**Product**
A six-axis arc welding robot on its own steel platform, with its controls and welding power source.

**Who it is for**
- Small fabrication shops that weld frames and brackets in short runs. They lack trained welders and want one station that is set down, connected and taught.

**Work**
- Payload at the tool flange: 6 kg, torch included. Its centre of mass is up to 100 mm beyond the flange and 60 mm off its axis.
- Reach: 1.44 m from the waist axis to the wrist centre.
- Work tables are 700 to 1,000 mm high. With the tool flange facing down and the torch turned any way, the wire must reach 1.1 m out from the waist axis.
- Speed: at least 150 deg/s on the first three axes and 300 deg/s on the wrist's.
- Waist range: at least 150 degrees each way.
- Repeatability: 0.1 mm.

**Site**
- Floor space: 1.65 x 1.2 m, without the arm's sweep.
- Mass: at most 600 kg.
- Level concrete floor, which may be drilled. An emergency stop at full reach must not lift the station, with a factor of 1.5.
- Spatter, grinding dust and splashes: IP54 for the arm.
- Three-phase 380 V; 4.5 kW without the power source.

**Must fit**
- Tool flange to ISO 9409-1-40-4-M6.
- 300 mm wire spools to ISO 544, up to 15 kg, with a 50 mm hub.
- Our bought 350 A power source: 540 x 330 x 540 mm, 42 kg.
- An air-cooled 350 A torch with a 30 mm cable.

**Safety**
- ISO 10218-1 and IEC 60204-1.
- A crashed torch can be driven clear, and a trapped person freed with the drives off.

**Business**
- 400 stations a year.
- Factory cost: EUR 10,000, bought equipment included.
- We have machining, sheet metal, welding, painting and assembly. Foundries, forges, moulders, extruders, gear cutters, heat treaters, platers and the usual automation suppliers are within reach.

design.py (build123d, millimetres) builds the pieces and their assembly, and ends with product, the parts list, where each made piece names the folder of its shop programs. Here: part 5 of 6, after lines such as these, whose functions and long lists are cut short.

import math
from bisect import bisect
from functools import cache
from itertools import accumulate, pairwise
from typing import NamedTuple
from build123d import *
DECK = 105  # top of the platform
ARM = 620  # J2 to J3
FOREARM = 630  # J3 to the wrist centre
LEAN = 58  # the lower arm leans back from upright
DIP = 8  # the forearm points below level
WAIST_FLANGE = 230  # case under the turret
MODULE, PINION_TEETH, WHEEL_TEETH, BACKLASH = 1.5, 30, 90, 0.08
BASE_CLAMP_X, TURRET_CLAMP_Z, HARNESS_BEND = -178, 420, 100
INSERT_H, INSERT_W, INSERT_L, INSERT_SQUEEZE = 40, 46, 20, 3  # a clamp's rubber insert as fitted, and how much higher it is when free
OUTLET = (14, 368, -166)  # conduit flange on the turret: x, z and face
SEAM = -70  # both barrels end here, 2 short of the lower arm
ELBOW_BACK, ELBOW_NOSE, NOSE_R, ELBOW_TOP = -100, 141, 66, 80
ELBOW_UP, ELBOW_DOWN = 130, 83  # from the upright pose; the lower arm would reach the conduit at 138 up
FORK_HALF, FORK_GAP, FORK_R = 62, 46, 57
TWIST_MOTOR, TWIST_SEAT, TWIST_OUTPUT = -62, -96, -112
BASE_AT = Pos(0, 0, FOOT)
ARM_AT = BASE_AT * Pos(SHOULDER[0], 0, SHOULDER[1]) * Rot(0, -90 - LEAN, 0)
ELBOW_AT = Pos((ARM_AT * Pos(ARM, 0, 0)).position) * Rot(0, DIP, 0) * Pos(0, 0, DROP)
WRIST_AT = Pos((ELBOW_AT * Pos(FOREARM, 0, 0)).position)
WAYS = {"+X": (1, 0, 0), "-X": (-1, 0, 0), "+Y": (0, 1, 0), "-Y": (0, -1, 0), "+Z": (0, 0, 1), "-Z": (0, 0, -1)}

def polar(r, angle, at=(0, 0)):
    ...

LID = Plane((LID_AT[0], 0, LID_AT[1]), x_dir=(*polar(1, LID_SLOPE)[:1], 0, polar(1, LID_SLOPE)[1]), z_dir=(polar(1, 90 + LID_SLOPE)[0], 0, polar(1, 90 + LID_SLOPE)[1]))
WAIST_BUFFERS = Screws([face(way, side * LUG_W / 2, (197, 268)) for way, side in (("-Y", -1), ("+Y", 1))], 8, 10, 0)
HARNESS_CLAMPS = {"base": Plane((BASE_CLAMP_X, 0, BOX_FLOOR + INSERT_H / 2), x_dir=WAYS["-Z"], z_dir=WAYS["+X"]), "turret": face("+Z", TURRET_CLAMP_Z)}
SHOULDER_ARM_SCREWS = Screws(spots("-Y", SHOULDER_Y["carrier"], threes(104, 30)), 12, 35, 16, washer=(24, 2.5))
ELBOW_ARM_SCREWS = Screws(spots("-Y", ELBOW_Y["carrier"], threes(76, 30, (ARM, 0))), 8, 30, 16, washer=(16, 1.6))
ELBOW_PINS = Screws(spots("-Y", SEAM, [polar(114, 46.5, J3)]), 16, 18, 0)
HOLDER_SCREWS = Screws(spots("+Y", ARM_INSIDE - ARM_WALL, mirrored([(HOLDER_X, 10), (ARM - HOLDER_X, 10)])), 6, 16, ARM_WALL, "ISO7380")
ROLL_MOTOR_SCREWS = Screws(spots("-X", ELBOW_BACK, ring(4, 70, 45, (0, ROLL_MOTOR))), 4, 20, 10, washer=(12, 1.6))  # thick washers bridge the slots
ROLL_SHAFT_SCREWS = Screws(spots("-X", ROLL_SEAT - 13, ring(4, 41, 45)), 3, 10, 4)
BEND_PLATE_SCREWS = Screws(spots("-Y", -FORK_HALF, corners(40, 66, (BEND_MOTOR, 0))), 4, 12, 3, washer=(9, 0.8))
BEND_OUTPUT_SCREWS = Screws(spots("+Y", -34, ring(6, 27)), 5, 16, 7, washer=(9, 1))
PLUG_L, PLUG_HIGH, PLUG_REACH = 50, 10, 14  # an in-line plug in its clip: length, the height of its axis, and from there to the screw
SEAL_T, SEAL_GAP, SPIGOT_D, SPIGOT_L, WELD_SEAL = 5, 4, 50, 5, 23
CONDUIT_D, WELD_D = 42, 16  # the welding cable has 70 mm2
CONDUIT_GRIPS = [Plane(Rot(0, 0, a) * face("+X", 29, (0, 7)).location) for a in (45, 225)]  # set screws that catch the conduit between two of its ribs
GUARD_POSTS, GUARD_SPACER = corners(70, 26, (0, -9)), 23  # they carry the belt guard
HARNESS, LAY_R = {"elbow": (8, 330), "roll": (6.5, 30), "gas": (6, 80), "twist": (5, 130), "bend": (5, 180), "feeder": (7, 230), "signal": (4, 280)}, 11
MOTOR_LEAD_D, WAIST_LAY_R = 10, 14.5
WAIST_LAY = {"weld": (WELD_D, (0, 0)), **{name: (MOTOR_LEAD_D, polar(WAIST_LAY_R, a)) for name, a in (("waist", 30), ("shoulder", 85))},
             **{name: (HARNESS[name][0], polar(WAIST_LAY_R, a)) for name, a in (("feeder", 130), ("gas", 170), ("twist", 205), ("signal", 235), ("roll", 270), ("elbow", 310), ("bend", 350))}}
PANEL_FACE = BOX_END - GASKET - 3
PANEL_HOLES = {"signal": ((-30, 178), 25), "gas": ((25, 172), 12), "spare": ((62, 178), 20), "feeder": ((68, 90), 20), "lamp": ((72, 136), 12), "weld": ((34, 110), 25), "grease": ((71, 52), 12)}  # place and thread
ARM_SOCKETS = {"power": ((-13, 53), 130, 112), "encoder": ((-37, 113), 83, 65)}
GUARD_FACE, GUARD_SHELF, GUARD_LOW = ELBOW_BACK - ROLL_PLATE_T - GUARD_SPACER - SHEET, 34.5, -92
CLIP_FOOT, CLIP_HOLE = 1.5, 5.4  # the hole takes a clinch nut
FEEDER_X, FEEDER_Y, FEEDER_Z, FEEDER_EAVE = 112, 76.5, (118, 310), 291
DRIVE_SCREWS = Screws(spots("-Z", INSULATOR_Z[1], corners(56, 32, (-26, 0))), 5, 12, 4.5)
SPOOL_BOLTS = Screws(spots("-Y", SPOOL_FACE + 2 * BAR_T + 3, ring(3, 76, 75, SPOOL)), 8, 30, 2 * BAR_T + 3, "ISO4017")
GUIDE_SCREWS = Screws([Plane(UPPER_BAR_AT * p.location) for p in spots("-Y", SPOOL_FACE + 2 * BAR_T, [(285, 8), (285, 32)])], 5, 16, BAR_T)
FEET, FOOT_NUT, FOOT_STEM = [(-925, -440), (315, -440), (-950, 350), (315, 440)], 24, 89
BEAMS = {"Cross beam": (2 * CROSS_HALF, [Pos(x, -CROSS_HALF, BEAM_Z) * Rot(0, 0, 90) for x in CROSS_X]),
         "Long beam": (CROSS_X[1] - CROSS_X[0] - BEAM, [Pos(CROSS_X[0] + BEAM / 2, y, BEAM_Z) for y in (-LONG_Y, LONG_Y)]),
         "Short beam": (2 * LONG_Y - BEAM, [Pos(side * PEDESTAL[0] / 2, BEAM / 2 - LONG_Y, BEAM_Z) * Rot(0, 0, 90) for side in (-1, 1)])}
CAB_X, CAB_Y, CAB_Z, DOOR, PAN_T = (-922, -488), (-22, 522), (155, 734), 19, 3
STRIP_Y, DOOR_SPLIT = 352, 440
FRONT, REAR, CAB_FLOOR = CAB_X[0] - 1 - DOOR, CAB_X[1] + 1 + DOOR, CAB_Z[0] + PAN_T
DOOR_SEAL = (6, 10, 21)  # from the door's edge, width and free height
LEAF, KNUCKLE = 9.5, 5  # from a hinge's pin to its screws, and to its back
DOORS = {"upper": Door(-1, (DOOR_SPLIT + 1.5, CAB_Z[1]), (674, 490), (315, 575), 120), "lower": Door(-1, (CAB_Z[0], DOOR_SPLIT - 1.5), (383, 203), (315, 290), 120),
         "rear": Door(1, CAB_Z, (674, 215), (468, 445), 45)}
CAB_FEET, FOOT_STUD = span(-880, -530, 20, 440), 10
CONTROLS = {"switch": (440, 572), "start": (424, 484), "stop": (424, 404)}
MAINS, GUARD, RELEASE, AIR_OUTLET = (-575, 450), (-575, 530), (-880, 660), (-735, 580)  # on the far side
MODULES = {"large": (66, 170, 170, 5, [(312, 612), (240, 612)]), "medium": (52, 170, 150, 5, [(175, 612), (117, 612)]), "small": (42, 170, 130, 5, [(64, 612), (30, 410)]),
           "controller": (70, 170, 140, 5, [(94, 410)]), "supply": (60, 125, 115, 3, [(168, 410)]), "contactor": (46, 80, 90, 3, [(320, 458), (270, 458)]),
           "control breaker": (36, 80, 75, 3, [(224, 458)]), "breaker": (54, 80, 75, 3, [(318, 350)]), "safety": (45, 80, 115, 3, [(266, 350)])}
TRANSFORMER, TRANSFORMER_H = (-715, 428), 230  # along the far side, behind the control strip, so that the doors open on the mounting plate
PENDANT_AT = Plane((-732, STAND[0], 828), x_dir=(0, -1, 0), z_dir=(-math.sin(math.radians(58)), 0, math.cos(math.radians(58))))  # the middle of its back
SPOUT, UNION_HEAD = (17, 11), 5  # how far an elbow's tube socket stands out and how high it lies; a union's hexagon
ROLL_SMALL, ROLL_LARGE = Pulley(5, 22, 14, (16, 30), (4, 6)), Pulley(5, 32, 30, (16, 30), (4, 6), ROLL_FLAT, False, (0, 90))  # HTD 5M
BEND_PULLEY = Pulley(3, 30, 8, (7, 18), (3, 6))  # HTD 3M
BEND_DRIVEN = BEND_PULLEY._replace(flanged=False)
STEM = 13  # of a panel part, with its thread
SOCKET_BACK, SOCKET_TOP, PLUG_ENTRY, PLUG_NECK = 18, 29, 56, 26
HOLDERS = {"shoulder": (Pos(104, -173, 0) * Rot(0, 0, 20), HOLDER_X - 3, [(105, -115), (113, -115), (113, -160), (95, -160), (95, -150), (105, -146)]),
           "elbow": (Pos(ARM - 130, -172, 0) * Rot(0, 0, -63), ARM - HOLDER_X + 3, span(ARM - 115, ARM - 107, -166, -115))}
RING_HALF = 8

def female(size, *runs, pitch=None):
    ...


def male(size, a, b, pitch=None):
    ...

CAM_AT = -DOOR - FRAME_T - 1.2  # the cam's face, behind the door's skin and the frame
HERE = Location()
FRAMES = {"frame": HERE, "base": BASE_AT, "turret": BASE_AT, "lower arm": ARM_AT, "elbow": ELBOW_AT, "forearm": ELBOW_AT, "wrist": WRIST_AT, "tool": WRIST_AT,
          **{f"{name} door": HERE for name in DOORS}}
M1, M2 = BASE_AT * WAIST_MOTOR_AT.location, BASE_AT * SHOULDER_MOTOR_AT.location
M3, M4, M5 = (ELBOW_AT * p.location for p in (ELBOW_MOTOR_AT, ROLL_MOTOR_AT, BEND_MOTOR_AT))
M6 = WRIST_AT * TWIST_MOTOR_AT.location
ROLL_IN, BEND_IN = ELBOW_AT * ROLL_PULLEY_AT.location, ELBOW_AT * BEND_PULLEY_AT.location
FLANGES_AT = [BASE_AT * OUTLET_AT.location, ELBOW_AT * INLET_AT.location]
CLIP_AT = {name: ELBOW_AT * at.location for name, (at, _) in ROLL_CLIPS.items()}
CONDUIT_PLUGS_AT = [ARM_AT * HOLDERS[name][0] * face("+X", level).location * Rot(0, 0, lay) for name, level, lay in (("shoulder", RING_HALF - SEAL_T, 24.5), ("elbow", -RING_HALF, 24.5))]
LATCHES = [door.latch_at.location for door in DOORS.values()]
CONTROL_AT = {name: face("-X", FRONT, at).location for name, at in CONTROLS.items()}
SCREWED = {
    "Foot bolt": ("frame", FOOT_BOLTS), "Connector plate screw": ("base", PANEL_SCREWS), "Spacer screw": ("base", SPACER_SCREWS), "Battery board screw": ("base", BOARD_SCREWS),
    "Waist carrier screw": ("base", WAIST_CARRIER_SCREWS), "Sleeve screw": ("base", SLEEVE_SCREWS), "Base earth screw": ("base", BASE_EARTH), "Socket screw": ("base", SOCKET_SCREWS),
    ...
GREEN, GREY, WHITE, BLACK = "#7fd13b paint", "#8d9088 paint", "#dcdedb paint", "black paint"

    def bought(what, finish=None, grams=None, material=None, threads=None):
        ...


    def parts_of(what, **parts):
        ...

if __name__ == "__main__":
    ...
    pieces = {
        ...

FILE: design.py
        **{f"{name} washer": bought(f"hardened washer {standard} M{joint.size}, 300 HV", "blackened steel", grams, "steel")
           for name, standard, joint, grams in (("Shoulder", "ISO 7089", SHOULDER_ARM_SCREWS, 6.3), ("Elbow", "ISO 7089", ELBOW_ARM_SCREWS, 1.8), ("Bend", "ISO 7092", BEND_OUTPUT_SCREWS, 0.3),
                                                ("Roll motor", "DIN 7349", ROLL_MOTOR_SCREWS, 1.2), ("Bend plate", "ISO 7089", BEND_PLATE_SCREWS, 0.3))},
        "Insulating bush": bought("glass-epoxy insulating shoulder bush M6", "#b9b36a plastic", 0.8), "Bracket nut": bought("CLINCH M5"), "Harness clamp nut": bought("CLINCH M5"),
        "Deck plug, thread lock": bought("ISO4026 M10x10"), "Floor plug, thread lock": bought("ISO4026 M8x8"),
        "Vent plug": bought("breather plug M6 with membrane", "zinc steel", 3, threads=male(6, 0, -6)),
        "Roll connector": bought("keyed in-line connector in a clip, 12 poles, 250 V 20 A peak", "black plastic", 28), "Twist connector": bought("keyed in-line connector in a clip, 12 poles, 250 V 5 A", "black plastic", 22),
        "Motor lead clip": bought("cushioned steel P-clip 6.5", "zinc steel", 3, "steel"), "Wrist lead clip": bought("cushioned steel P-clip 10", "zinc steel", 4, "steel"), "Clip nut": bought("CLINCH M4"),
        "Guard spacer, thread lock": bought(f"hexagon spacer M4 x {GUARD_SPACER}, male and female", "zinc steel", 7, "steel", male(4, 0, -8) + female(4, (GUARD_SPACER, GUARD_SPACER - 10))),
        "Waist buffer": bought("polyurethane stop buffer 25 x 14 with M8 stud", "black rubber", 22, "rubber", male(8, 0, -WAIST_BUFFERS.length)),
        **{f"{axis} stop pin": bought("hardened stop pin 22 x 24 with polyurethane sleeve and M16 stud", "black rubber", 75, "steel", male(16, 0, -ELBOW_PINS.length)) for axis in ("Shoulder", "Elbow", "Arm")},
        **{f"{name.capitalize()} conduit holder": bought(f"swivel holder for 42 mm conduit, with M6 inserts ({name})", "black plastic", 30, "PA6-GF30", HOLDER_SCREWS._replace(places=places).threads())
           for name, places in (("shoulder", HOLDER_SCREWS.places[::3]), ("elbow", HOLDER_SCREWS.places[1:3]))},
        "Conduit set screw, thread lock": bought("ISO4026 M4x8"), "Guard bush": bought("self-lubricating plain bush 20 x 22 x 10", "bronze", 5, "sintered bronze"),
        "Grease plug": bought("screw plug M6 with sealing face", "zinc steel", 3, threads=male(6, 0, -6)), "Base earth washer": bought("ISO7089 M5"),
        **{f"{axis} key": bought("parallel key DIN 6885 A 6 x 6 x 20", "steel", 5) for axis in ("Waist", "Shoulder", "Elbow")},
        "Pinion washer": bought("shaft end washer 28 x 6.6 x 3", "steel", 13), "Pinion screw, thread lock": bought("ISO4762 M6x16"), "Shoulder gear screw, thread lock": bought("ISO4762 M6x40"), "Elbow gear screw, thread lock": bought("ISO4762 M6x40"),
        "Roll shaft screw, thread lock": bought(ROLL_SHAFT_SCREWS.standard), "Roll set screw, thread lock": bought("ISO4026 M4x6"), "Bend set screw, thread lock": bought("ISO4026 M3x6"), "Twist set screw, thread lock": bought("ISO4026 M3x5"),
        "Roll motor pulley": bought("timing pulley HTD 5M, 22 teeth, bore 14", "aluminium", 30, threads=ROLL_SMALL.threads()),
        "Roll shaft pulley": bought("timing pulley HTD 5M without flanges, 32 teeth, bore 30", "aluminium", 45, threads=ROLL_LARGE.threads()),
        "Bend motor pulley": bought("timing pulley HTD 3M, 30 teeth, bore 8", "aluminium", 17, threads=BEND_PULLEY.threads()),
        "Bend input pulley": bought("timing pulley HTD 3M without flanges, 30 teeth, bore 8", "aluminium", 16, threads=BEND_DRIVEN.threads()),
        "Roll belt": bought("toothed belt HTD 260-5M-9", "black rubber", 10, "rubber CR"), "Bend belt": bought("toothed belt HTD 360-3M-9", "black rubber", 9, "rubber CR"),
        "Grease elbow": bought("swivel elbow M8 for 8 mm grease tube", "brass", 16, "brass", male(8, 0, -7)),
        **{f"Grease {name} union": bought(f"union M12 x {pitch} for 8 mm grease tube, with M6 port", "brass", 15, "brass", male(12, 0, -STEM, pitch) + female(6, (UNION_HEAD, -4))) for name, pitch in (("inlet", 1.75), ("outlet", 1.5))},
        "Grease nipple": bought("grease nipple DIN 71412 A M6", "zinc steel", 3, threads=male(6, 0, -5.5)), "Tool pin": bought("glass-epoxy dowel 6 x 16", "#b9b36a plastic", 0.9),
        **parts_of("steel levelling foot 96 with fixed M16 stem, two 11 mm anchor holes and non-slip pad", Levelling_foot=("chrome", 500, None, male(16, 38, FOOT_STEM)), Foot_pad=("#c8551e plastic", 25, "rubber NBR")),
        "Foot nut": bought("plain steel tall nut DIN 6330 M16", GREY, 58, "steel", female(16, (0, FOOT_NUT))),
        "Foot lock nut": bought("ISO4032 M16"), "Foot washer": bought("ISO7089 M16"),
        "Board spacer": bought("hexagon spacer M4 x 16", "brass", 4, threads=female(4, (0, 16))), "Relay standoff": bought("STANDOFF M3x10"),
        "Feeder post": bought("hexagon spacer M4 x 153", "aluminium", 17, threads=female(4, (0, 10), (2 * FEEDER_Y, 2 * FEEDER_Y - 10))),
        **{name: bought(what, finish, grams, threads=male(thread, 0, -STEM, 1.5)) for name, what, finish, grams, thread in (
            ("Welding socket", "welding current panel socket 35-70, 400 A", "black plastic", 90, 25),
            ("Cable elbow", "elbow cable gland M40 with strain relief and earth tag", "dark grey paint", 200, 40), ("Guard socket", "keyed circular panel socket, 8 poles, 24 V", "chrome", 45, 25),
            ("Signal socket", "keyed circular panel socket, 12 poles", "chrome", 45, 25), ("Base feeder socket", "keyed circular panel socket, 7 poles", "black plastic", 20, 20),
            ("Blanking plug", "blanking plug M20", "black plastic", 5, 20),
            ("Elbow feeder socket", "keyed circular panel socket with plug, 12 poles", "chrome", 50, 20), ("Servo lamp", "panel lamp 24 V 0.5 W", "#35e04a plastic", 6, 12),
            ("Gas union", "bulkhead push-in union for 6 mm gas tube", "brass", 18, 12), ("Mains inlet", "keyed panel inlet 400 V 32 A, three phases and earth", "#b0231c plastic", 160, 40),
            ("Start button", "push button 22, green", "#1d8a4a plastic", 20, 22), ("Stop button", "push button 22, red", "#8a1d1d plastic", 20, 22))},
        **{name: bought(f"panel lock nut M{thread} x 1.5", "chrome", grams, "brass", female(thread, (0, 4), pitch=1.5)) for name, thread, grams in (
            ("Cable elbow nut", 40, 16), ("Mains inlet nut", 40, 16), ("Large panel nut", 25, 9), ("Medium panel nut", 20, 7), ("Gland nut", 16, 5), ("Small panel nut", 12, 4))},
        **parts_of("keyed modular heavy-duty connector size 24B with one lever, 400 V, six modules of 3 x 40 A and 4 x 10 A, with earth", Arm_socket=("dark grey paint", 480), Arm_plug=("dark grey paint", 620)),
        **parts_of("keyed shielded heavy-duty connector size 10B with one lever, 42 poles, 10 A", Encoder_socket=("dark grey paint", 220), Encoder_plug=("dark grey paint", 290)),
        "Torch socket bush": bought("insulating snap bush 52 x 42", "black plastic", 14, "PA6"),
        "Cable plate": bought("flanged cable outlet for 16 mm cable", "black plastic", 30, "PA6"), "Liner boot": bought("wire liner boot 150", "black rubber", 25, "rubber"),
        "Feeder grommet": bought("grommet 26 x 16", "black rubber", 5, "rubber"), "Feeder gland": bought("bend protection grommet 14 x 8", "black rubber", 4, "rubber"),
        **{name: bought("cable bush 18 x 14", "black plastic", 2, "PA6") for name in ("Stub bush", "Guard tube bush")}, "Cabinet gland": bought("GLAND M16", "black plastic"),
        "Wire drive": bought("four-roll wire drive 24 V 80 W with gas valve and torch socket", "dark grey paint", 3400, threads=DRIVE_SCREWS.threads()),
        "Spool hub": bought("braked wire spool hub 50", "black plastic", 450, "PA6-GF30", SPOOL_BOLTS.threads()), 
        "Spool cover": bought("clear cover for 300 mm wire spools", "clear", 650, "PC"), "Spool lid": bought("clear snap-on lid for 300 mm wire spools", "clear", 330, "PC"),
        "Liner guide": bought("wire liner inlet block", BLACK, 110, threads=GUIDE_SCREWS.threads()),
        **parts_of("air-cooled robot welding torch 350 A, 35 degrees, with collision sensor", Torch_body=("brass", 480), Torch_neck=("chrome", 170), Torch_nozzle=("copper", 110)),
        **parts_of("zinc cabinet hinge 46 x 40", Fixed_hinge_leaf=(BLACK, 30), Door_hinge_leaf=(BLACK, 25)),
        **parts_of("snap-in quarter-turn cabinet latch with detent and cylinder lock", Latch_housing=("black plastic", 28, "PA6"), Latch_handle=(BLACK, 40, "zinc", female(5, (CAM_AT - 2.8, CAM_AT + 8)))),
        "Latch cam": bought("latch cam 47 with 8 mm square", "zinc steel", 21), "Cam screw, thread lock": bought("ISO7045 M5x8"), "Door earth stud": bought("STUD M4x10"), "Door earth nut": bought("ISO4032 M4"),
        "Cabinet foot": bought("rubber mount 52 x 50 with M8 insert and stud", "black rubber", 130, threads=female(8, (CAB_Z[0], CAB_Z[0] - 14)) + male(8, DECK, DECK - FOOT_STUD)),
        **{f"{name.capitalize()} door seal": bought(f"self-adhesive hollow door seal {DOOR_SEAL[1]} x {DOOR_SEAL[2]}, {metres} m", "black rubber", round(70 * metres), "rubber EPDM")
           for name, metres in zip(DOORS, (1.25, 1.25, 2.15))},
        "Outlet filter": bought("louvred outlet filter 204 with mat, IP54", "#cfc6a8 plastic", 300, "ABS"),
        "Filter fan": bought("filter fan 152, 24 V 6 W", "#cfc6a8 plastic", 500, "ABS"), "Eye bolt": bought("lifting eye bolt DIN 580 M8", "zinc steel", 55, threads=male(8, 0, -STEM)),
        **parts_of("lockable rotary handle with detent, for a main switch", Main_switch_plate=("#e0a020 plastic", 80, None, male(22, 0, -STEM, 1.5)), Main_switch_knob=("#a01c1c plastic", 25)),
        "Main switch": bought("load break switch, 3 poles, 400 V 32 A, with fuses", "dark grey plastic", 190, threads=female(22, (0, STEM), pitch=1.5)),
        "Contact block": bought("contact block 24 V 3 A, one closing and two opening contacts", "dark grey plastic", 30, threads=female(22, (0, STEM), pitch=1.5)),
        "Eye nut": bought("ISO4032 M8"), "Earth nut": bought("ISO4032 M6"), "Earth stud": bought("STUD M6x16"),
        "Transformer stud": bought("STUD M6x16"), "Transformer washer": bought("ISO7089 M6"), "Transformer nut": bought("ISO4032 M6"),
        "Large servo drive": bought("AC servo drive 220 V 1.5 kW, 30 A peak, with braking resistor and safe torque off", "dark grey plastic", 1900),
        "Medium servo drive": bought("AC servo drive 220 V 750 W, 17 A peak, with braking resistor and safe torque off", "dark grey plastic", 1300),
        "Small servo drive": bought("AC servo drive 220 V 200 W, 5 A peak, with safe torque off", "dark grey plastic", 900),
        "Motion controller": bought("robot motion controller 24 V 30 W, EtherCAT", "light grey paint", 1400), "Control supply": bought("power supply 24 V 10 A", "aluminium", 1000),
        "Contactor": bought("contactor 3 poles 25 A with mirror contact, coil 24 V", "light grey plastic", 480),
        "Transformer": bought("isolating transformer 380 / 220 V 4.5 kVA, with finger-safe terminals", "dark grey paint", 38000),
        "Drive breaker": bought("circuit breaker 3 poles C 16 A", "light grey plastic", 380), "Control breaker": bought("circuit breaker 2 poles C 4 A", "light grey plastic", 250),
        "Safety relay": bought("two-channel safety relay 24 V, category 4, with monitored reset and feedback loop, four force-guided contacts 6 A and one signal contact", "#e0c020 plastic", 300),
        "Brake release unit": bought("hold-to-run switch 24 V 2 A with a selector for six axes, in a box IP65", "#e0c020 plastic", 220, threads=male(25, 0, -STEM, 1.5)),
        **parts_of("teach pendant 24 V 12 W with two-channel emergency stop, mode key and enabling switch", Pendant=("#1c1d1f plastic", 1250), Pendant_screen=("#6f7374 plastic", 120), Emergency_stop_button=("#c0202a plastic", 30)),
        **parts_of("inverter welding power source 350 A, 380 V", Power_source=("#2b2c2c paint", 37000), Power_source_near_panel=("#13734b paint", 2100), Power_source_far_panel=("#13734b paint", 2100),
                   Power_source_grip=("chrome", 120), Power_source_terminal_cover=("#77766f plastic", 150), Power_source_breaker=("light grey plastic", 40)),
    }
    pieces["Feeder back"]["folder"] = pieces["Feeder lid"]["folder"]

    def copies(*names):
        """'Lid screw' stands for all its screws, 'Turret' for its one copy, ('Foot nut', 4) for four."""
        counts = [name if isinstance(name, tuple) else (name, len(SCREWED[name][1].places) if name in SCREWED else 1) for name in names]
        return [c for name, count in counts for c in ([name] if name[-1].isdigit() else [f"{name}-{k + 1}" for k in range(count)])]

    def servo(axis):
        return [f"{axis} {part}" for part in ("motor", "brake", "encoder")]

    def link(name, *names):
        return copies(*names, *(screw_name for screw_name, (where, _) in SCREWED.items() if where == name))

    bodies = {
        "frame": ["Platform-1"],
        "turret": link("turret", "Turret", "Waist reducer case", "Waist O-ring", "Centre bearing outer ring", "Waist lip seal", *servo("Waist"), "Turret lid", ("Grease nipple", 2), "Conduit flange-1",
                       ("Conduit set screw, thread lock", 2), ("Large motor O-ring", 2), ("Floor plug, thread lock", 4), ("Waist buffer", 2), "Lid gasket", "Shoulder gasket",
                       "Harness seal-1", "Welding cable seal", "Grease elbow-2", "Grease inlet union", "Clamp hanger", "Harness clamp-2", "Harness clamp insert-2", "Harness clamp nut-3", "Harness clamp nut-4",
                       "Cable plate", "Lower spool bar", "Upper spool bar", "Spool cover", "Spool lid", "Spool hub", "Liner guide", "Shoulder reducer case", "Shoulder O-ring", *servo("Shoulder"), "Shoulder cover", ("Shoulder stop pin", 2)),
        "lower arm": link("lower arm", "Lower arm", "Shoulder reducer carrier", "Elbow reducer carrier", "Shoulder conduit holder", "Elbow conduit holder", ("Conduit plug", 2), "Arm stop pin", "Grease plug-2", "Grease plug-3",
                          *(part for axis in ("Shoulder", "Elbow") for part in ((f"{axis} washer", 9), f"{axis} dowel", f"{axis} carrier O-ring"))),
        "elbow": link("elbow", "Elbow housing", "Elbow reducer case", "Elbow O-ring", *servo("Elbow"), "Medium motor O-ring", "Elbow cover", "Elbow stop pin", "Grease nipple-3", "Vent plug",
                      "Elbow gasket", "Rear gasket", "Roll plate dowel", "Roll plate diamond pin", "Roll connector", ("Bracket nut", 4), "Drive insulator", "Torch socket bush",
                      ("Roll motor washer", 4), ("Guard spacer, thread lock", 4), "Roll belt guard", ("Clip nut", 3), "Motor lead clip", "Wrist lead clip", "Harness seal-2",
                      "Conduit flange-2", "Conduit set screw, thread lock-3", "Conduit set screw, thread lock-4", "Roll reducer case", "Roll lip seal",
                      "Roll bearing outer ring", "Roll motor plate", *servo("Roll"), "Roll belt", "Rear cover", "Elbow feeder socket", "Medium panel nut-2", "Gas union-2", "Small panel nut-2", "Feeder bracket", "Feeder frame", "Feeder roof", "Feeder back",
                      "Feeder lid", ("Feeder post", 4), "Wire drive", "Liner boot", ("Feeder grommet", 2), "Feeder gland", "Gas union-3", "Small panel nut-3"),
        "forearm": link("forearm", "Roll reducer output", "Roll hub", "Guard tube", "Guard tube bush", "Forearm tube", "Wrist fork", "Bend motor plate", ("Bend plate washer", 4), *servo("Bend"), "Bend belt", "Bend reducer case", "Wrist stub", "Stub bush",
                        "Wrist bearing inner ring", "Bend V-ring", ("Wrist gasket", 2), ("Wrist cover", 2), ("Tube dowel", 2), "Twist connector"),
        "wrist": link("wrist", "Wrist body", "Bend reducer output", "Wrist bearing outer ring", "Twist housing", *servo("Twist"), "Twist reducer case", "Twist cap", "Twist lip seal", ("Bend washer", 6), "Bend dowel"),
        "tool": link("tool", "Twist reducer output", "Tool flange", "Insulating disc", ("Insulating bush", 4), "Tool pin", "Torch mount", "Bracket dowel", "Bracket diamond pin", "Torch bracket",
                     "Inner torch clamp", "Outer torch clamp", "Torch body", "Torch neck", "Torch nozzle"),
        "waist input": copies("Waist centre gear", "Centre bearing inner ring"),
        "waist rotor": copies("Waist rotor", "Waist key", "Waist pinion", "Pinion washer", "Pinion screw, thread lock"),
        "shoulder rotor": copies("Shoulder rotor", "Shoulder key", "Shoulder input gear", "Shoulder gear screw, thread lock"),
        "elbow rotor": copies("Elbow rotor", "Elbow key", "Elbow input gear", "Elbow gear screw, thread lock"),
        "roll input": copies("Roll wave generator", "Roll shaft", "Guard bush", ("Roll shaft screw, thread lock", 4), "Roll bearing inner ring", "Roll shaft pulley", "Roll set screw, thread lock-2", "Roll set screw, thread lock-3"),
        "roll rotor": copies("Roll rotor", "Roll motor pulley", "Roll set screw, thread lock-1"),
        "bend input": copies("Bend wave generator", "Bend input pulley", "Bend set screw, thread lock-2"),
        "bend rotor": copies("Bend rotor", "Bend motor pulley", "Bend set screw, thread lock-1"),
        "twist rotor": copies("Twist rotor", "Twist wave generator", "Twist set screw, thread lock"),
        "switch knob": copies("Main switch knob"),
    }
    for k, name in enumerate(DOORS, 1):
        bodies[f"{name} door"] = link(f"{name} door", f"{name.capitalize()} door", f"{name.capitalize()} door seal", f"Door hinge leaf-{2 * k - 1}", f"Door hinge leaf-{2 * k}", f"Latch housing-{k}", f"Door earth stud-{k}", f"Door earth nut-{k}")
        bodies[f"{name} latch"] = [f"Latch handle-{k}", f"Latch cam-{k}", f"Cam screw, thread lock-{k}"]

    def spot(at, x=0, y=0, z=0):
        return [round(v, 3) for v in (at * Pos(x, y, z)).position]

    def heading(at, way):
        return [round(v, 6) for v in (at * Pos(WAYS.get(way, way))).position - at.position]

    def hinge_joint(name, carrier, moves, at, way, span=None):
        return {"name": name, "type": "hinge", "on": carrier, "moves": moves, "at": spot(at), "axis": heading(at, way), **({"range": span} if span else {})}

    joints = [
        hinge_joint("waist", "frame", "turret", BASE_AT * Pos(0, 0, WAIST_FLANGE), "+Z", [-165, 165]),
        hinge_joint("shoulder", "turret", "lower arm", ARM_AT * Pos(0, SEAM, 0), "+Y", [LEAN - 75, LEAN + 135]),
        {**hinge_joint("elbow", "lower arm", "elbow", ARM_AT * Pos(ARM, SEAM, 0), "+Y", [-ELBOW_UP - LEAN - DIP, ELBOW_DOWN - LEAN - DIP]), "after": {"shoulder": LEAN}},
        hinge_joint("roll", "elbow", "forearm", ELBOW_AT * Pos(ELBOW_NOSE, 0, 0), "+X", [-180, 180]),
        hinge_joint("bend", "forearm", "wrist", WRIST_AT, "+Y", [DIP - 90 - 130, DIP - 90 + 130]),
        hinge_joint("twist", "wrist", "tool", WRIST_AT * Pos(0, 0, TWIST_OUTPUT), "-Z", [-360, 360]),
        hinge_joint("waist input", "turret", "waist input", BASE_AT * Pos(0, 0, 268), "+Z"), hinge_joint("waist rotor", "turret", "waist rotor", M1, "+Z"),
        hinge_joint("shoulder rotor", "turret", "shoulder rotor", M2, "+Z"), hinge_joint("elbow rotor", "elbow", "elbow rotor", M3, "+Z"),
        hinge_joint("roll input", "elbow", "roll input", ROLL_IN, "+Z"), hinge_joint("roll rotor", "elbow", "roll rotor", M4, "+Z"),
        hinge_joint("bend input", "forearm", "bend input", BEND_IN, "+Z"), hinge_joint("bend rotor", "forearm", "bend rotor", M5, "+Z"),
        hinge_joint("twist rotor", "wrist", "twist rotor", M6, "+Z"),
        {**hinge_joint("main switch", "frame", "switch knob", CONTROL_AT["switch"], "+Z", [0, 90]), "holds_by": copies("Main switch knob", "Main switch plate")},
    ]
    for k, (name, door) in enumerate(DOORS.items(), 1):
        pin = Pos(door.pin, CAB_Y[0] - KNUCKLE, door.hinges[0])
        joints += [{**hinge_joint(f"{name} door", "frame", f"{name} door", pin, (0, 0, -door.way), [0, door.opens]), "after": {f"{name} latch": 90}, "holds_by": "hand"},  # shut, its cam holds it
                   {**hinge_joint(f"{name} latch", f"{name} door", f"{name} latch", LATCHES[k - 1], "+Z", [0, 90]), "holds_by": [f"Latch handle-{k}", f"Latch housing-{k}"]}]

    def geared(follows, drive, ratio, *between):
        return {"follows": follows, "drive": drive, "ratio": ratio, "between": copies(*between), "unit": True}

    couples = [
        geared("waist input", "waist", -32.54, "Waist centre gear", "Waist reducer carrier"),
        {"follows": "waist rotor", "drive": "waist input", "ratio": WHEEL_TEETH / PINION_TEETH, "between": copies("Waist pinion", "Waist centre gear")},
        geared("shoulder rotor", "shoulder", -102.17, "Shoulder input gear", "Shoulder reducer carrier"), geared("elbow rotor", "elbow", 107.66, "Elbow input gear", "Elbow reducer carrier"),
        geared("roll input", "roll", -50, "Roll wave generator", "Roll reducer output"),
        {"follows": "roll rotor", "drive": "roll input", "between": copies("Roll motor pulley", "Roll shaft pulley"), "belt": "Roll belt-1"},
        geared("bend input", "bend", 80, "Bend wave generator", "Bend reducer output"),
        {"follows": "bend rotor", "drive": "bend input", "between": copies("Bend motor pulley", "Bend input pulley"), "belt": "Bend belt-1"},
        geared("twist rotor", "twist", -50, "Twist wave generator", "Twist reducer output"),
    ]
    drives = [{"joint": axis.lower(), "by": copies(f"{axis} motor", f"{axis} rotor"), "rated": rated, "peak": peak, "speed": speed, "brake": True} for axis, rated, peak, speed in (
        ("Waist", 490, 1225, 175), ("Shoulder", 580, 1500, 175), ("Elbow", 205, 610, 185), ("Roll", 50, 125, 330), ("Bend", 18, 52, 360), ("Twist", 7, 23, 600))]

    def joined(how, host, *names):
        return [[copy, copies(host)[0], how] for copy in copies(*names)]

    # Lip seals, dowels and the centre bearing are drawn at their nominal sizes; they are sold with the oversize that holds them
    joins = [
        *joined("weld", "Platform", ("Pedestal half", 2), ("Welder stop", 2), ("Foot nut", 4), *((name, 2) for name in BEAMS)),
        *(join for k in (1, 2) for join in joined("weld", f"Long beam-{k}", ("Cross beam", 2), ("Short beam", 2))),
        *joined("weld", "Pedestal top", ("Pedestal half", 2)), *joined("weld", "Pedestal half-1", "Pedestal half-2"),
        *joined("weld", "Feeder frame", "Feeder back"), *joined("weld", "Feeder lid", "Feeder roof"), *joined("weld", "Cabinet pan", "Cabinet hood", "Control strip", "Mounting plate", "Front frame", "Rear frame", ("Lifting bar", 2)),
        *joined("weld", "Cabinet hood", "Mounting plate", "Control strip", "Front frame", "Rear frame", ("Lifting bar", 2)), *joined("weld", "Control strip", "Front frame"),
        *(join for name in DOORS for join in joined("glue", f"{name.capitalize()} door", f"{name.capitalize()} door seal")), *joined("press", "Cabinet pan", ("Earth stud", 2), ("Transformer stud", 4)),
        *joined("press", "Turret", "Waist lip seal"), *joined("press", "Waist centre gear", "Centre bearing inner ring"),
        *joined("press", "Elbow housing", "Roll lip seal", "Roll plate dowel", "Roll plate diamond pin"), *joined("press", "Roll shaft", "Roll bearing inner ring"),
        *joined("press", "Wrist stub", "Wrist bearing inner ring", "Stub bush", "Bend V-ring"), *joined("press", "Twist cap", "Twist lip seal"),
        *joined("press", "Pedestal top", "Foot dowel", "Foot diamond pin"), *(join for axis in ("Shoulder", "Elbow") for join in joined("press", f"{axis} reducer carrier", f"{axis} dowel")),
        *joined("press", "Roll hub", "Tube dowel-1"), *joined("press", "Wrist fork", "Tube dowel-2"), *joined("press", "Wrist body", "Bend dowel"),
        *joined("press", "Torch mount", "Bracket dowel", "Bracket diamond pin"), *joined("press", "Feeder bracket", ("Bracket nut", 4)),
        *joined("press", "Roll belt guard", ("Clip nut", 3)), *joined("press", "Guard tube", "Guard tube bush"),
        *joined("press", "Shoulder conduit holder", "Conduit plug-1"), *joined("press", "Elbow conduit holder", "Conduit plug-2"),
        *joined("press", "Turret", "Harness seal-1"), *joined("press", "Elbow housing", "Harness seal-2"),
        *(join for k in (1, 2) for join in joined("press", f"Harness clamp-{k}", f"Harness clamp nut-{2 * k - 1}", f"Harness clamp nut-{2 * k}")),
        *joined("press", "Tool flange", "Tool pin"), *joined("glue", "Roll hub", "Guard tube"), *joined("glue", "Roll shaft", "Guard bush"), *joined("press", "Mounting plate", ("Relay standoff", 4)),
        *joined("snap", "Feeder frame", "Liner boot", ("Feeder grommet", 2), "Feeder gland", "Torch socket bush"), *joined("snap", "Cabinet hood", "Filter fan"), *joined("snap", "Cabinet pan", "Outlet filter"),
        *(join for k, name in enumerate(DOORS, 1) for how, part in (("snap", "Latch housing"), ("press", "Door earth stud")) for join in joined(how, f"{name.capitalize()} door", f"{part}-{k}")),
        *joined("snap", "Spool cover", "Spool lid"),
        *joined("rests", "Platform", "Power source"), *joined("rests", "Pendant stand", "Pendant"),
    ]

    # ------------------------------------------------------------ order of assembly
    def put(*names, way=None, at=HERE, travel=60):
        return {"put": [c for name in names for c in ([name] if name[0] == "@" else copies(name))], **({"from": heading(at, way), "travel": travel} if way else {})}

    def drive_in(name, sunk=0):
        where, joint = SCREWED[name]
        return put(name, way=tuple(joint.places[0].z_dir), at=FRAMES[where], travel=joint.length + 2 + sunk)

    def slip_in(name):
        """Screws that come in from the side, one by one, and are then driven."""
        where, joint = SCREWED[name]
        middle = sum((p.origin for p in joint.places), Vector()) / len(joint.places)
        return [{"put": [f"{name}-{k + 1}"], "path": [heading(FRAMES[where], tuple(v)) for v in (p.z_dir * (joint.length + 2), p.origin - middle)]} for k, p in enumerate(joint.places)]

    def group(name, *steps):
        return {"group": name, "steps": list(steps)}

    def keyed_motor(axis, at, gear, *fixing):
        return group(f"{axis.lower()} drive", put(*servo(axis), f"{axis} rotor"), put(f"{axis} key", way="+X", at=at, travel=10), put(gear, way="+Z", at=at, travel=40),
                     *(put(name, way="+Z", at=at, travel=90) for name in fixing))

    def wound(*names):
        return {"put": copies(*names), "in_place": "wound"}  # with the motor slid in, a belt is laid on its pulley, pushed onto the driven one and then tightened

    def conduit_flange(k, fixing):
        grips = (put(f"Conduit set screw, thread lock-{2 * k - 1 + j}", way="+Z", at=FLANGES_AT[k - 1] * p.location, travel=10) for j, p in enumerate(CONDUIT_GRIPS))
        return [*(put(f"{name}-{k}", way="-Y", travel=15) for name in ("Harness seal", "Conduit flange")), drive_in(fixing), *grips]

    def harness_clamp(k, name):
        """The insert is laid round the cables at their marks, and pushed into its saddle."""
        at = HARNESS_CLAMPS[name].location
        return group(f"{name} clamp", put(f"Harness clamp-{k}"), put(f"Harness clamp nut-{2 * k - 1}", f"Harness clamp nut-{2 * k}", way="-X", at=at, travel=10),
                     put(f"Harness clamp insert-{k}", way="+X", at=at, travel=45))

    def hung(k, name, door):
        """A door is fitted out, and slid in sideways so that its cam gets behind the frame."""
        at = LATCHES[k - 1]
        return [group(f"{name} door", put(f"{name.capitalize()} door"), put(f"Door earth stud-{k}", way="+Z", at=at, travel=15),
                      put(f"Door earth nut-{k}", f"{name.capitalize()} door seal", way="-Z", at=at, travel=25),
                      put(f"Latch housing-{k}", f"Latch handle-{k}", way="+Z", at=at, travel=30), put(f"Latch cam-{k}", way="-Z", at=at, travel=10), put(f"Cam screw, thread lock-{k}", way="-Z", at=at, travel=10)),
                {"put": [f"@{name} door"], "path": [[0, -32, 0], [20 * door.way, 0, 0]]}]

    def let_in(copy, y, z, first):
        """Through the middle of the nearer front door. y and z are where it is after its first move, from its place outward."""
        door = DOORS["upper" if z > DOOR_SPLIT else "lower"]
        return {"put": copies(copy), "path": [first, [0, (CAB_Y[0] + STRIP_Y) / 2 - y, sum(door.z) / 2 - z], [CAB_X[0] - CAB_X[1], 0, 0]]}

    E, W = ELBOW_AT, WRIST_AT
    order = [
        put("Platform"), *(put((name, 2), way="-Z", travel=90) for name in BEAMS), put("Pedestal half-1", way="+Z"), put("Pedestal half-2", way="-X"), put("Pedestal top", way="+Z"), put(("Welder stop", 2), way="+Z"),
        put(("Foot nut", 4), way="-Z", travel=10), put("Foot dowel", "Foot diamond pin", way="+Z", travel=15),
        *(step for k in range(1, 5) for step in (group(f"foot {k}", put(f"Levelling foot-{k}", f"Foot pad-{k}"), put(f"Foot lock nut-{k}", way="+Z", travel=40)), put(f"@foot {k}", way="-Z", travel=25))),
        group("waist",
              put("Turret"), put(("Floor plug, thread lock", 4), way="-Z", travel=15), put("Waist buffer-1", way="-Y", travel=12), put("Waist buffer-2", way="+Y", travel=12), put("Waist lip seal", way="-Z", travel=70),
              group("centre gear", put("Waist centre gear"), put("Centre bearing inner ring", "Centre bearing outer ring", way="+Z", travel=12)), put("@centre gear", way="-Z"),
              group("waist reducer", put("Waist reducer case", "Waist reducer carrier"), put("Waist O-ring", way="+Z", travel=15)), put("@waist reducer", way="-Z"), drive_in("Waist case screw"),
              group("base", put("Base"), put(("Deck plug, thread lock", 8), "Waist carrier O-ring", way="+Z", travel=100)),
              put("@base", way="-Z", travel=100), drive_in("Waist carrier screw"),
              group("sleeve", put("Cable sleeve"), put("Sleeve O-ring", way="+Z", travel=115)), put("@sleeve", way="-Z", travel=300), drive_in("Sleeve screw"),
              put("Base earth washer", "Grease elbow-1", way="-Z", travel=170), drive_in("Base earth screw"),
              group("clamp hanger", put("Clamp hanger"), harness_clamp(2, "turret"), put("@turret clamp", way="-X", travel=10), drive_in("Turret clamp screw, thread lock")),
              put("@clamp hanger", way="+Z", at=LID.location, travel=120), drive_in("Hanger screw, thread lock"),  # the harness goes down through the sleeve with it
              harness_clamp(1, "base"), {"put": ["@base clamp"], "path": [[0, 0, 40], [-140, 0, 0]]}, drive_in("Base clamp screw, thread lock"),
              group("battery", put("Battery board"), put(("Board spacer", 4), way="-Y", travel=10), drive_in("Battery board screw")),
              {"put": ["@battery"], "path": [[0, 12, 0], [0, 0, -40], [0, 28, 0], [-140, 0, 0]]}, drive_in("Spacer screw"),
              group("connectors", put("Connector plate"), put("Arm socket", "Encoder socket", "Welding socket", "Signal socket", "Base feeder socket", "Blanking plug", "Gas union-1", "Servo lamp", "Grease outlet union", way="-X", travel=20),
                    drive_in("Socket screw"), put(("Large panel nut", 2), "Medium panel nut-1", "Medium panel nut-3", "Small panel nut-1", "Small panel nut-4", "Small panel nut-5", way="+X", travel=15),
                    put("Grease plug-1", way="-X", travel=10)),
              put("Connector gasket", way="-X", travel=10), put("@connectors", way="-X", travel=30), drive_in("Connector plate screw")),
        put("@waist", way="+Z"), put(("Foot washer", 4), way="+Z", travel=10), drive_in("Foot bolt"),
        put("Grease elbow-2", "Grease nipple-2", way="+Z", travel=10), *(put(name, way="+Y", travel=15) for name in ("Grease inlet union", "Grease nipple-1")), put("Large motor O-ring-1", way="+Z", travel=280),
        keyed_motor("Waist", M1, "Waist pinion", "Pinion washer", "Pinion screw, thread lock"), put("@waist drive", way="+Z", travel=280), drive_in("Waist motor screw"),
        *(put(name, way="+Z", at=LID.location, travel=50) for name in ("Lid gasket", "Turret lid")), drive_in("Lid screw"),
        *conduit_flange(1, "Outlet screw, thread lock"), *(put(name, way="-Y", travel=10) for name in ("Welding cable seal", "Cable plate")), drive_in("Cable plate screw"), put(("Shoulder stop pin", 2), way="-Y", travel=20),
        group("shoulder reducer", put("Shoulder reducer case", "Shoulder reducer carrier"), put("Shoulder O-ring", way="+Y", travel=15)), put("@shoulder reducer", way="-Y"), drive_in("Shoulder case screw"),
        put("Large motor O-ring-2", way="+Y", travel=40),
        keyed_motor("Shoulder", M2, "Shoulder input gear", "Shoulder gear screw, thread lock"), put("@shoulder drive", way="+Y", travel=130), drive_in("Shoulder motor screw"),
        *(put(name, way="+Y", travel=150) for name in ("Shoulder gasket", "Shoulder cover")), drive_in("Shoulder cover screw"),
        *(group(f"{name} holder", put(f"{name.capitalize()} conduit holder"), put(f"Conduit plug-{k + 1}", way=way, at=CONDUIT_PLUGS_AT[k], travel=10))
          for k, (name, way) in enumerate((("shoulder", "+Z"), ("elbow", "-Z")))),
        group("lower arm", put("Lower arm"), put("@shoulder holder", way="-Y", travel=95), put("@elbow holder", way="-Y", travel=95), put("Grease plug-2", "Grease plug-3", way="-Y", travel=95), drive_in("Conduit holder screw"),
              put("Shoulder carrier O-ring", "Elbow carrier O-ring", "Arm stop pin", way="+Y")),
        put("Shoulder dowel", way="-Y", travel=15), put("@lower arm", way="-Y"), put(("Shoulder washer", 9), way="-Y"), drive_in("Shoulder carrier screw"),
        group("elbow",
              put("Elbow housing"), group("elbow reducer", put("Elbow reducer case", "Elbow reducer carrier"), put("Elbow O-ring", way="+Y", travel=15)), put("@elbow reducer", way="-Y"), drive_in("Elbow case screw"),
              put("Elbow dowel", way="-Y", travel=15), put("Medium motor O-ring", way="+Y", travel=45),
              keyed_motor("Elbow", M3, "Elbow input gear", "Elbow gear screw, thread lock"), put("@elbow drive", way="+Y", travel=150), drive_in("Elbow motor screw"),
              *(put(name, way="+Y", travel=110) for name in ("Elbow gasket", "Elbow cover")), drive_in("Elbow cover screw"), put("Elbow stop pin", way="-Y", travel=20), put("Grease nipple-3", "Vent plug", way="-X", at=E, travel=10),
              *conduit_flange(2, "Inlet screw, thread lock"),
              group("roll reducer", put("Roll reducer case", "Roll reducer output", "Roll wave generator"), put("Roll shaft", way="-X", at=E, travel=10), put(("Roll shaft screw, thread lock", 4), way="-X", at=E, travel=12),
                    put("Guard bush", way="-X", at=E, travel=12), put("Roll bearing inner ring", "Roll bearing outer ring", way="-X", at=E, travel=35)),
              put("@roll reducer", way="+X", at=E, travel=280), drive_in("Roll case screw"), put("Roll lip seal", way="+X", at=E, travel=15),
              group("roll drive", put("Roll motor plate"), put(*servo("Roll"), "Roll rotor", way="+X", at=E, travel=35), put(("Roll motor washer", 4), way="-X", at=E, travel=10), drive_in("Roll motor screw, thread lock"),
                    put("Roll motor pulley", way="-X", at=E, travel=20), put("Roll set screw, thread lock-1", way="+X", at=M4, travel=15)),
              put("Roll plate dowel", "Roll plate diamond pin", way="-X", at=E, travel=10), put("@roll drive", way="-X", at=E, travel=125), drive_in("Roll plate screw"), put("Roll shaft pulley", way="-X", at=E, travel=20),
              *(put(f"Roll set screw, thread lock-{k}", way=way, at=ROLL_IN, travel=12) for k, way in ((2, "+X"), (3, "+Y"))), wound("Roll belt"), put(("Guard spacer, thread lock", 4), way="-X", at=E, travel=10),
              group("belt guard", put("Roll belt guard"), put(("Clip nut", 2), way="+X", at=E, travel=10), put("Clip nut-3", way="-Z", at=E, travel=10)),
              put("@belt guard", way="-X", at=E, travel=30), drive_in("Belt guard screw, thread lock"),
              put("Roll connector", "Motor lead clip", way="-X", at=E, travel=20), put("Wrist lead clip", way="+Z", at=E, travel=20),
              *(put(f"Lead clip screw, thread lock-{k}", way="+Z", at=at, travel=8) for k, at in enumerate(CLIP_AT.values(), 1)),
              group("forearm tube", put("Roll hub"), put("Guard tube", way="-X", at=E, travel=20), put("Tube dowel-1", way="+X", at=E, travel=10), put("Forearm tube", way="+X", at=E, travel=20), drive_in("Tube rear screw", 6)),
              put("@forearm tube", way="+X", at=E, travel=290), drive_in("Roll hub screw"), put("Guard tube bush", way="-X", at=E, travel=20),
              group("rear cover", put("Rear cover"), put("Elbow feeder socket", "Gas union-2", way="-X", at=E, travel=20), put("Medium panel nut-2", "Small panel nut-2", way="+X", at=E, travel=70)),
              *(put(name, way="-X", at=E, travel=60) for name in ("Rear gasket", "@rear cover")), drive_in("Rear cover screw")),
        put("@elbow", way="+Y"), put(("Elbow washer", 9), way="-Y"), drive_in("Elbow carrier screw"),
        group("wrist",
              put("Wrist fork"), put("Tube dowel-2", way="-X", at=E, travel=10),
              group("wrist body", put("Wrist body"), put("Bend dowel", way="-Y", travel=20)), put("@wrist body", way="+X", at=E, travel=130),
              put("Bend reducer case", "Bend reducer output", "Bend wave generator", way="-Y", travel=40), drive_in("Bend case screw"), put(("Bend washer", 6), way="+Y", travel=110), put("Bend output screw", way="+Y", travel=110),
              group("stub", put("Wrist stub"), put("Bend V-ring", way="-Y", travel=12), put("Wrist bearing inner ring", "Wrist bearing outer ring", way="-Y", travel=10)), put("@stub", way="+Y", travel=35), drive_in("Stub screw"),
              group("bend drive", put("Bend motor plate"), put(*servo("Bend"), "Bend rotor", way="+Y", travel=25), drive_in("Bend motor screw"), put("Bend motor pulley", way="-Y", travel=15), put("Bend set screw, thread lock-1", way="+X", at=M5, travel=15)),
              put("@bend drive", way="-Y", travel=105), put(("Bend plate washer", 4), way="-Y", travel=10), drive_in("Bend plate screw, thread lock"),
              put("Bend input pulley", way="-Y", travel=15), put("Bend set screw, thread lock-2", way="+X", at=BEND_IN, travel=15), wound("Bend belt"),
              group("twist drive", put(*servo("Twist"), "Twist rotor"), put("Twist wave generator", way="-Z", travel=20), put("Twist set screw, thread lock", way="+X", at=M6, travel=10),
                    put("Twist housing", way="-Z", travel=40), drive_in("Twist motor screw")),
              put("@twist drive", way="-Z", travel=115), put("Stub bush", "Twist connector", way="+Y", travel=32), drive_in("Connector clip screw"),  # the motor's lead is drawn out through the stub first
              put("Twist reducer case", "Twist reducer output", way="-Z", travel=20),
              group("twist cap", put("Twist cap"), put("Twist lip seal", way="-Z", travel=10)), put("@twist cap", way="-Z", travel=20), drive_in("Twist case screw"),
              put("Tool flange", way="-Z", travel=20), drive_in("Tool flange screw"), put("Tool pin", way="-Z", travel=10),
              put("Wrist gasket-1", way="-Y", travel=25), put("Wrist cover-1", way="-Y", travel=25), drive_in("Belt cover screw")),
        put("@wrist", way="+X", at=E, travel=20), *slip_in("Tube front screw"),
        put("Wrist gasket-2", way="+Y", travel=25), put("Wrist cover-2", way="+Y", travel=25), drive_in("Cable cover screw"),  # after both wrist motors are plugged in
        *(put(name, way="-Z", travel=20) for name in ("Insulating disc", "Torch mount", ("Insulating bush", 4), "Bracket dowel", "Bracket diamond pin")), drive_in("Torch mount screw", 10),
        group("torch", put("Torch bracket"), put("Inner torch clamp", way="+X", travel=10), put("Torch body", "Torch neck", "Torch nozzle", way="+X", travel=30), put("Outer torch clamp", way="+X", travel=20), drive_in("Torch clamp screw")),
        put("@torch", way="-Z", travel=10), drive_in("Torch bracket screw"),
        group("feeder bracket", put("Feeder bracket"), put(("Bracket nut", 4), way="-Z", at=E, travel=10)), put("@feeder bracket", way="+Z", at=E, travel=10), drive_in("Feeder foot bolt, thread lock"),
        group("feeder box", put("Feeder frame"), put("Feeder back", way="+Y", travel=10)), put("@feeder box", way="+Z", at=E, travel=10),
        group("wire drive", put("Wire drive"), put("Drive insulator", way="-Z", at=E, travel=10), drive_in("Wire drive screw", 8)),
        {"put": ["@wire drive"], "path": [heading(E, (-17, 0, 0)), [0, -160, 0]]}, drive_in("Insulator screw"), put("Torch socket bush", way="+X", at=E, travel=22),
        put("Liner boot", ("Feeder grommet", 2), "Feeder gland", "Gas union-3", way="-X", at=E, travel=20), {"put": ["Small panel nut-3"], "path": [heading(E, (12, 0, 0)), [0, -160, 0]]},
        put(("Feeder post", 4), way="-Y", travel=160), drive_in("Feeder post screw"),
        group("feeder lid", put("Feeder lid"), put("Feeder roof", way="+Y", travel=10)), put("@feeder lid", way="-Y", travel=160), drive_in("Feeder lid screw"),
        group("spool holder", put("Lower spool bar"), put("Upper spool bar", way="+Y", travel=10), put("Spool cover", way="+Y", travel=10), put("Spool hub", way="+Y", travel=125),
              drive_in("Spool hub bolt"), put("Spool lid", way="+Y", travel=25), put("Liner guide", way="+Y", travel=10), drive_in("Liner guide screw")),
        put("@spool holder", way="+Y", travel=20), drive_in("Spool bar screw, thread lock"),
        group("cabinet",
              put("Cabinet pan"), put(("Earth stud", 2), ("Transformer stud", 4), way="-Z", travel=20),
              group("mounting plate", put("Mounting plate"), put(("Relay standoff", 4), way="+X", travel=15)), put("@mounting plate", way="-Y", travel=10),
              group("hood", put("Cabinet hood"), put(("Lifting bar", 2), way="-Z", travel=10)), put("@hood", way="-Y", travel=10),
              put("Front frame", way="-X", travel=10), put("Rear frame", way="+X", travel=10), put("Control strip", way="-X", travel=10),
              {"put": copies(("Cabinet gland", 2)), "path": [[0, 0, 30], [-320, 0, 0]]}, put(("Cable elbow", 2), ("Gland nut", 2), way="-Z", travel=15),
              {"put": copies(("Cable elbow nut", 2)), "path": [[0, 0, 30], [-320, 0, 0]]}, put(("Eye bolt", 2), way="+Z", travel=15),
              {"put": ["Eye nut-1"], "path": [[0, 0, -15], [-80, 0, 0]]}, {"put": ["Eye nut-2"], "path": [[0, 0, -15], [-40, 0, 0], [0, -200, 0], [-400, 0, 0]]},
              {"put": copies(("Earth nut", 2)), "path": [[0, 0, 30], [-300, 0, 0]]},
              put("Mains inlet", "Guard socket", "Brake release unit", "Outlet filter", way="+Y", travel=15),
              *(let_in(nut, CAB_Y[1] - 250, z, [0, -250, 0]) for nut, (_, z) in (("Mains inlet nut", MAINS), ("Large panel nut-3", GUARD), ("Large panel nut-4", RELEASE))),
              put("Main switch plate", "Main switch knob", "Start button", "Stop button", way="-X", travel=20),
              *(let_in(name, *at, [40, 0, 0]) for name, at in zip(("Main switch", "Contact block-1", "Contact block-2"), CONTROLS.values())),
              put("Pendant stand", way="+Z", travel=10), drive_in("Stand screw"), put("Filter fan", way="-Y", travel=50)),
        put(("Cabinet foot", 4), way="+Z", travel=15), put("@cabinet", way="+Z", travel=60),
        *({"put": [f"Cabinet foot screw-{k}"], "path": [[0, 0, 35], *[[0, -200, 0]] * (y > STRIP_Y), [-450, 0, 0]]} for k, (_, y) in enumerate(CAB_FEET, 1)),
        {"put": ["Transformer-1"], "path": [[0, 0, 20], [0, -190, 0], [-380, 0, 0]]},
        *({"put": copies((name, 4)), "path": [[0, 0, 245], [0, -250, 0], [-360, 0, 0]]} for name in ("Transformer washer", "Transformer nut")),
        *(let_in(f"{name}-{k}", y, z, [-190, 0, 0]) for name, kind in (
            ("Large servo drive", "large"), ("Medium servo drive", "medium"), ("Small servo drive", "small"), ("Motion controller", "controller"), ("Control supply", "supply"),
            ("Contactor", "contactor"), ("Drive breaker", "breaker"), ("Control breaker", "control breaker"), ("Safety relay", "safety")) for k, (y, z) in enumerate(MODULES[kind][4], 1)),
        drive_in("Module screw", 430), put("Relay board", way="-X", travel=450), drive_in("Relay board screw", 430),
        *(step for k, (name, door) in enumerate(DOORS.items(), 1) for step in hung(k, name, door)),
        *(put(f"Fixed hinge leaf-{k}", f"Door hinge leaf-{k}", way="-Y", travel=10) for k in range(1, 7)),
        drive_in("Hinge screw"), *(drive_in(f"{name.capitalize()} door screw") for name in DOORS),
        put("Arm plug", "Encoder plug", way="-X", travel=25), put("Pendant", "Pendant screen", "Emergency stop button", way="+Z", at=PENDANT_AT.location, travel=100),
        put("Power source", "Power source near panel", "Power source far panel", ("Power source grip", 2), "Power source terminal cover", "Power source breaker", way="+Z", travel=120),
    ]

    # ------------------------------------------------------------ cables
    # Supply rails:
    #   380 V 3 phases 7 A: mains inlet, main switch with fuses, transformer; earth to its own stud, and from there to the transformer's core and star point.
    #   220 V 3 phases 12 A: transformer, 16 A breaker, two contactors in series, six servo drives on 4 x 2.5 mm2 (peaks J1, J2: 30 A; J3, J4: 17 A; J5, J6: 5 A).
    #     The motion controller is set to cap what the six motors draw together at 3.7 kW.
    #   24 V 10 A: 4 A breaker, control supply, to the controller, the drives' electronics, the fan and the relay board with six brakes (3 A), the contactor coils, the servo lamp
    #     and, behind a 1 A fuse of its own, the pendant (0.5 A, on a pair of its cable).
    #   3.6 V: two cells on the battery board keep the six encoders' turns.
    #   Welding current 350 A on 70 mm2, feeder 24 V 4 A with gas valve: power source, through the arm, to the wire drive and the torch, which are insulated from it.
    # The mains of cabinet and power source, the gas bottle, the work return lead and the cell's guard are connected on site; the signal socket is wired to the elbow for the user.
    # Each motor has one cable. Its windings, earth core and brake go by the arm socket to its drive and the relay board; its shielded pair parts from it behind that socket, and goes by the encoder socket to the drive.
    # All that passes the waist is rated for 360 degrees of torsion a metre each way: robot cables with fine strands and PUR jackets, the welding cable too, and a PU gas tube.
    #   They lie side by side, untwisted at the waist's zero and tied nowhere between the two harness clamps. In the sleeve they are greased, in a loose wrap of PTFE film that is not drawn
    # Stop circuit: the relay board chains two channels through the stop button, the pendant's emergency stop and the cell's stop to the safety relay. In automatic mode the guard and the torch's
    #   collision sensor are in both; in teach mode the enabling switch takes their place, so that the torch can be jogged clear. The safety relay stays off until Start or the pendant's reset key
    #   is pressed and let go, with both contactors open. Its contacts feed: contactor A and one torque-off channel; contactor B and the other; the brakes; the power source's enable (arc, wire, gas).
    #   With the drives off, the brake release unit on the outside of the cabinet opens one brake for as long as it is held.
    def leg(body, at, *points):
        """Points (x, y, z), or (x, y, z, heading) where the cable's direction is set."""
        return [(body, Vector(spot(at, *p[:3])), Vector(heading(at, p[3])).normalized() if p[3:] else None) for p in points]

    def aimed(stops):
        steps = [b[1] - a[1] for a, b in zip(stops, stops[1:])]
        return [(body, p, way or (come / come.length ** 2 + go / go.length ** 2).normalized()) for (body, p, way), come, go in zip(stops, [steps[0], *steps], [*steps, steps[-1]])]

    def beside(stops, angle):
        """One strand of the harness, which follows its middle line without twist."""
        out, side, before = [], Vector(*polar(1, angle)).rotate(Axis.X, 90), stops[0][2]
        for body, p, way in aimed(stops):
            side, before = side - (before + way) * (side.dot(way) / (1 + before.dot(way))), way
            out.append((body, p + side * LAY_R, way))
        return out

    def curl(centre, first, second, eighths):
        """Points on an arc that starts at centre + first, and turns toward centre + second."""
        centre, first, second = Vector(centre), Vector(first), Vector(second)
        return [(*(centre + first * c + second * s), tuple(second * c - first * s)) for c, s in (polar(1, 45 * k) for k in range(eighths + 1))]

    def laid(r, *path):
        """Points on straight runs from corner to corner, with a bend of that radius at each."""
        path = [Vector(p) for p in path]
        ways = [(b - a).normalized() for a, b in pairwise(path)]
        stops = [(path[0], ways[0])]
        for corner, come, go in zip(path[1:], ways, ways[1:]):
            turn, inward = come.get_angle(go), (go - come * come.dot(go)).normalized()
            centre, count = corner + (inward - come * math.tan(math.radians(turn / 2))) * r, math.ceil(turn / 32)
            for c, s in (polar(1, turn * k / count) for k in range(count + 1)):
                p = centre + (come * s - inward * c) * r
                stops += [(p, come * c + inward * s)] * (min((p - q).length for q in (stops[-1][0], path[-1])) > 1.5)
        return [(*p, tuple(way)) for p, way in (*stops, (path[-1], ways[-1]))]

    def cable(d, finish, *legs):
        return {"d": d, "finish": finish, "through": [[body, [round(v, 1) for v in p], [round(v, 3) for v in way]] for body, p, way in aimed([stop for part in legs for stop in part])]}

    RUBBER, ORANGE, PALE, TUBING, EARTH = "black rubber", "#d9701a plastic", "#9a9c9a plastic", "#d8d4c4 plastic", "#9fc43a plastic"
    B, A, TERMINALS = BASE_AT, ARM_AT, CAB_FLOOR + TRANSFORMER_H

    # Ties hold the welding cable to the conduits: the link, the conduit's middle and heading there, and the side that the cable lies on
    TIES = [("turret", (60, -291, 350), (0.75, -0.6, 0.3), (-0.5, -0.8, -0.3)), ("lower arm", (5, -254, 23), (0.4, 0.7, -0.6), (0.75, -0.65, 0)), ("lower arm", (535, -218, 6), (0.85, -0.5, 0), (-0.3, -0.7, 0.6)),
            ("elbow", (-7, -193, -67), (-0.3, 0.55, 0.8), (-0.7, -0.7, 0.2)), ("elbow", (-21, -129, -10), (0, 0.9, 0.4), (-0.9, -0.2, 0.4))]
    TIE_D, TIE_APART = 3, (CONDUIT_D + WELD_D) / 2

    def at_tie(k, *points):
        body, at, way, side = TIES[k]
        return leg(body, FRAMES[body] * Plane(at, x_dir=Vector(way).cross(Vector(side)).cross(Vector(way)), z_dir=way).location, *points)

    def tied(k, off=0):
        """Through a tie: the conduit, or what lies off its middle."""
        return at_tie(k, (off, 0, 0, "+Z"))

    def tie(k):
        turns = [*((CONDUIT_D, 0, a) for a in (180, 240, 297)), *((WELD_D, TIE_APART, a) for a in (-63, 0, 63)), *((CONDUIT_D, 0, a) for a in (63, 120, 180))]
        return cable(TIE_D, "white plastic", at_tie(k, *((*polar((d + TIE_D) / 2, a, (x, 0)), 0, (*polar(1, a + 90), 0)) for d, x, a in turns)))

    shoulder_loop = (leg("turret", B, (14, -166, 368, "-Y")) + tied(0) + leg("turret", B, (120, -308, 398)) + tied(1) + leg("lower arm", A, (45, -202, -2))
                     + leg("lower arm", A * HOLDERS["shoulder"][0], (RING_HALF - SEAL_T, 0, 0, "+X")))
    elbow_loop = leg("lower arm", A * HOLDERS["elbow"][0], (SEAL_T - RING_HALF, 0, 0, "+X")) + tied(2) + tied(3) + tied(4) + leg("elbow", E, (-22, -82, 0, "+Y"))

    def at_back(name, along=0, up=0):
        """Behind a socket of the connector plate."""
        y, z = (ARM_SOCKETS.get(name) or PANEL_HOLES[name])[0]
        return PANEL_FACE + (SOCKET_BACK if name in ARM_SOCKETS else STEM), y + along, z + up

    def through_waist(strand, start, *onward, fan=(-256, -212)):
        """From a socket, by two bends at the x of fan, into the base's clamp; free in one wide bend and up the sleeve to the turret's clamp; and on by the corners given."""
        (d, (u, v)), (_, y, z), low = WAIST_LAY[strand], start, HARNESS_CLAMPS["base"].origin.Z
        rear, front, under, over = (at + side * INSERT_L / 2 for at in (BASE_CLAMP_X, TURRET_CLAMP_Z) for side in (-1, 1))
        r = (3.1 if d >= MOTOR_LEAD_D else 3.5) * d  # of the bends that never move
        return (leg("frame", B, *laid(r, start, (fan[0], y, z), (fan[1], v, low - u), (rear, v, low - u)), *laid(HARNESS_BEND + u, (front, v, low - u), (u, v, low - u), (u, v, low + HARNESS_BEND)))
                + leg("turret", B, (u, v, under, "+Z"), *laid(r, (u, v, over), (u, v, CRESTS[strand]), *onward)))

    # Above the turret's clamp each cable turns off at a height of its own, and the strands for the conduit come down again at these x and y
    CRESTS = {"weld": 509, "waist": 515, "shoulder": 442, "elbow": 459, "roll": 453, "gas": 452, "twist": 448, "bend": 465, "feeder": 493, "signal": 445}
    FALLS = {"elbow": (40, -66), "roll": (11, -75), "gas": (-24, -69), "twist": (-9, -62), "bend": (16, -55), "feeder": (-8, -47), "signal": (1, -42)}

    def to_elbow(strand, start, finish, *legs):
        """On through the turret, both conduits with their seals, and the lower arm."""
        (d, angle), (x, y) = HARNESS[strand], FALLS[strand]
        u, z = polar(LAY_R, angle, OUTLET[:2])
        bundle = [*leg("turret", B, (14, -120, 368, "-Y")), *shoulder_loop, *leg("lower arm", CONDUIT_PLUGS_AT[0], (0, 0, SEAL_T, "+Z")), *leg("lower arm", A, (170, -150, 0), (400, -135, 0, "+X")),
                  *leg("lower arm", CONDUIT_PLUGS_AT[1], (0, 0, 0, "+Z")), *elbow_loop, *leg("elbow", E, (-22, -70, 0, "+Y"))]
        return cable(d, finish, through_waist(strand, start, (x, y, CRESTS[strand]), (u, y, z), (u, OUTLET[2], z))[:-1], beside(bundle, angle), *legs)

    def to_wrist(y):
        """Through the clip on the belt guard's shelf, round its face, and through the guard tube."""
        z = GUARD_SHELF + CLIP_FOOT + HARNESS["bend"][0]
        return (leg("elbow", E, (-52, -26 + y, 30 + y / 2), (-92, y, z, "-X"), *curl((-130, y, z / 2), (0, 0, z / 2), (-z / 2, 0, 0), 4))
                + leg("forearm", E, (160, y, 0, "+X"), (410, y, 0, "+X")))

    def in_plug(body, at, end, way):
        return leg(body, at, (end * PLUG_L / 2, 0, PLUG_HIGH, way))

    # The twist motor's lead lies in a loose coil about the bend axis, under the cable cover. It is drawn nearly unwound, and winds up as the wrist lifts
    COIL_EIGHTHS, COIL_R, COIL_RISE = 11, 26, 8
    coil = [(x, FORK_HALF + PLUG_HIGH + COIL_RISE * k / COIL_EIGHTHS, z, way) for k, (x, _, z, way) in enumerate(curl((FOREARM + 4, 0, 0), (0, 0, -COIL_R), (COIL_R, 0, 0), COIL_EIGHTHS))]
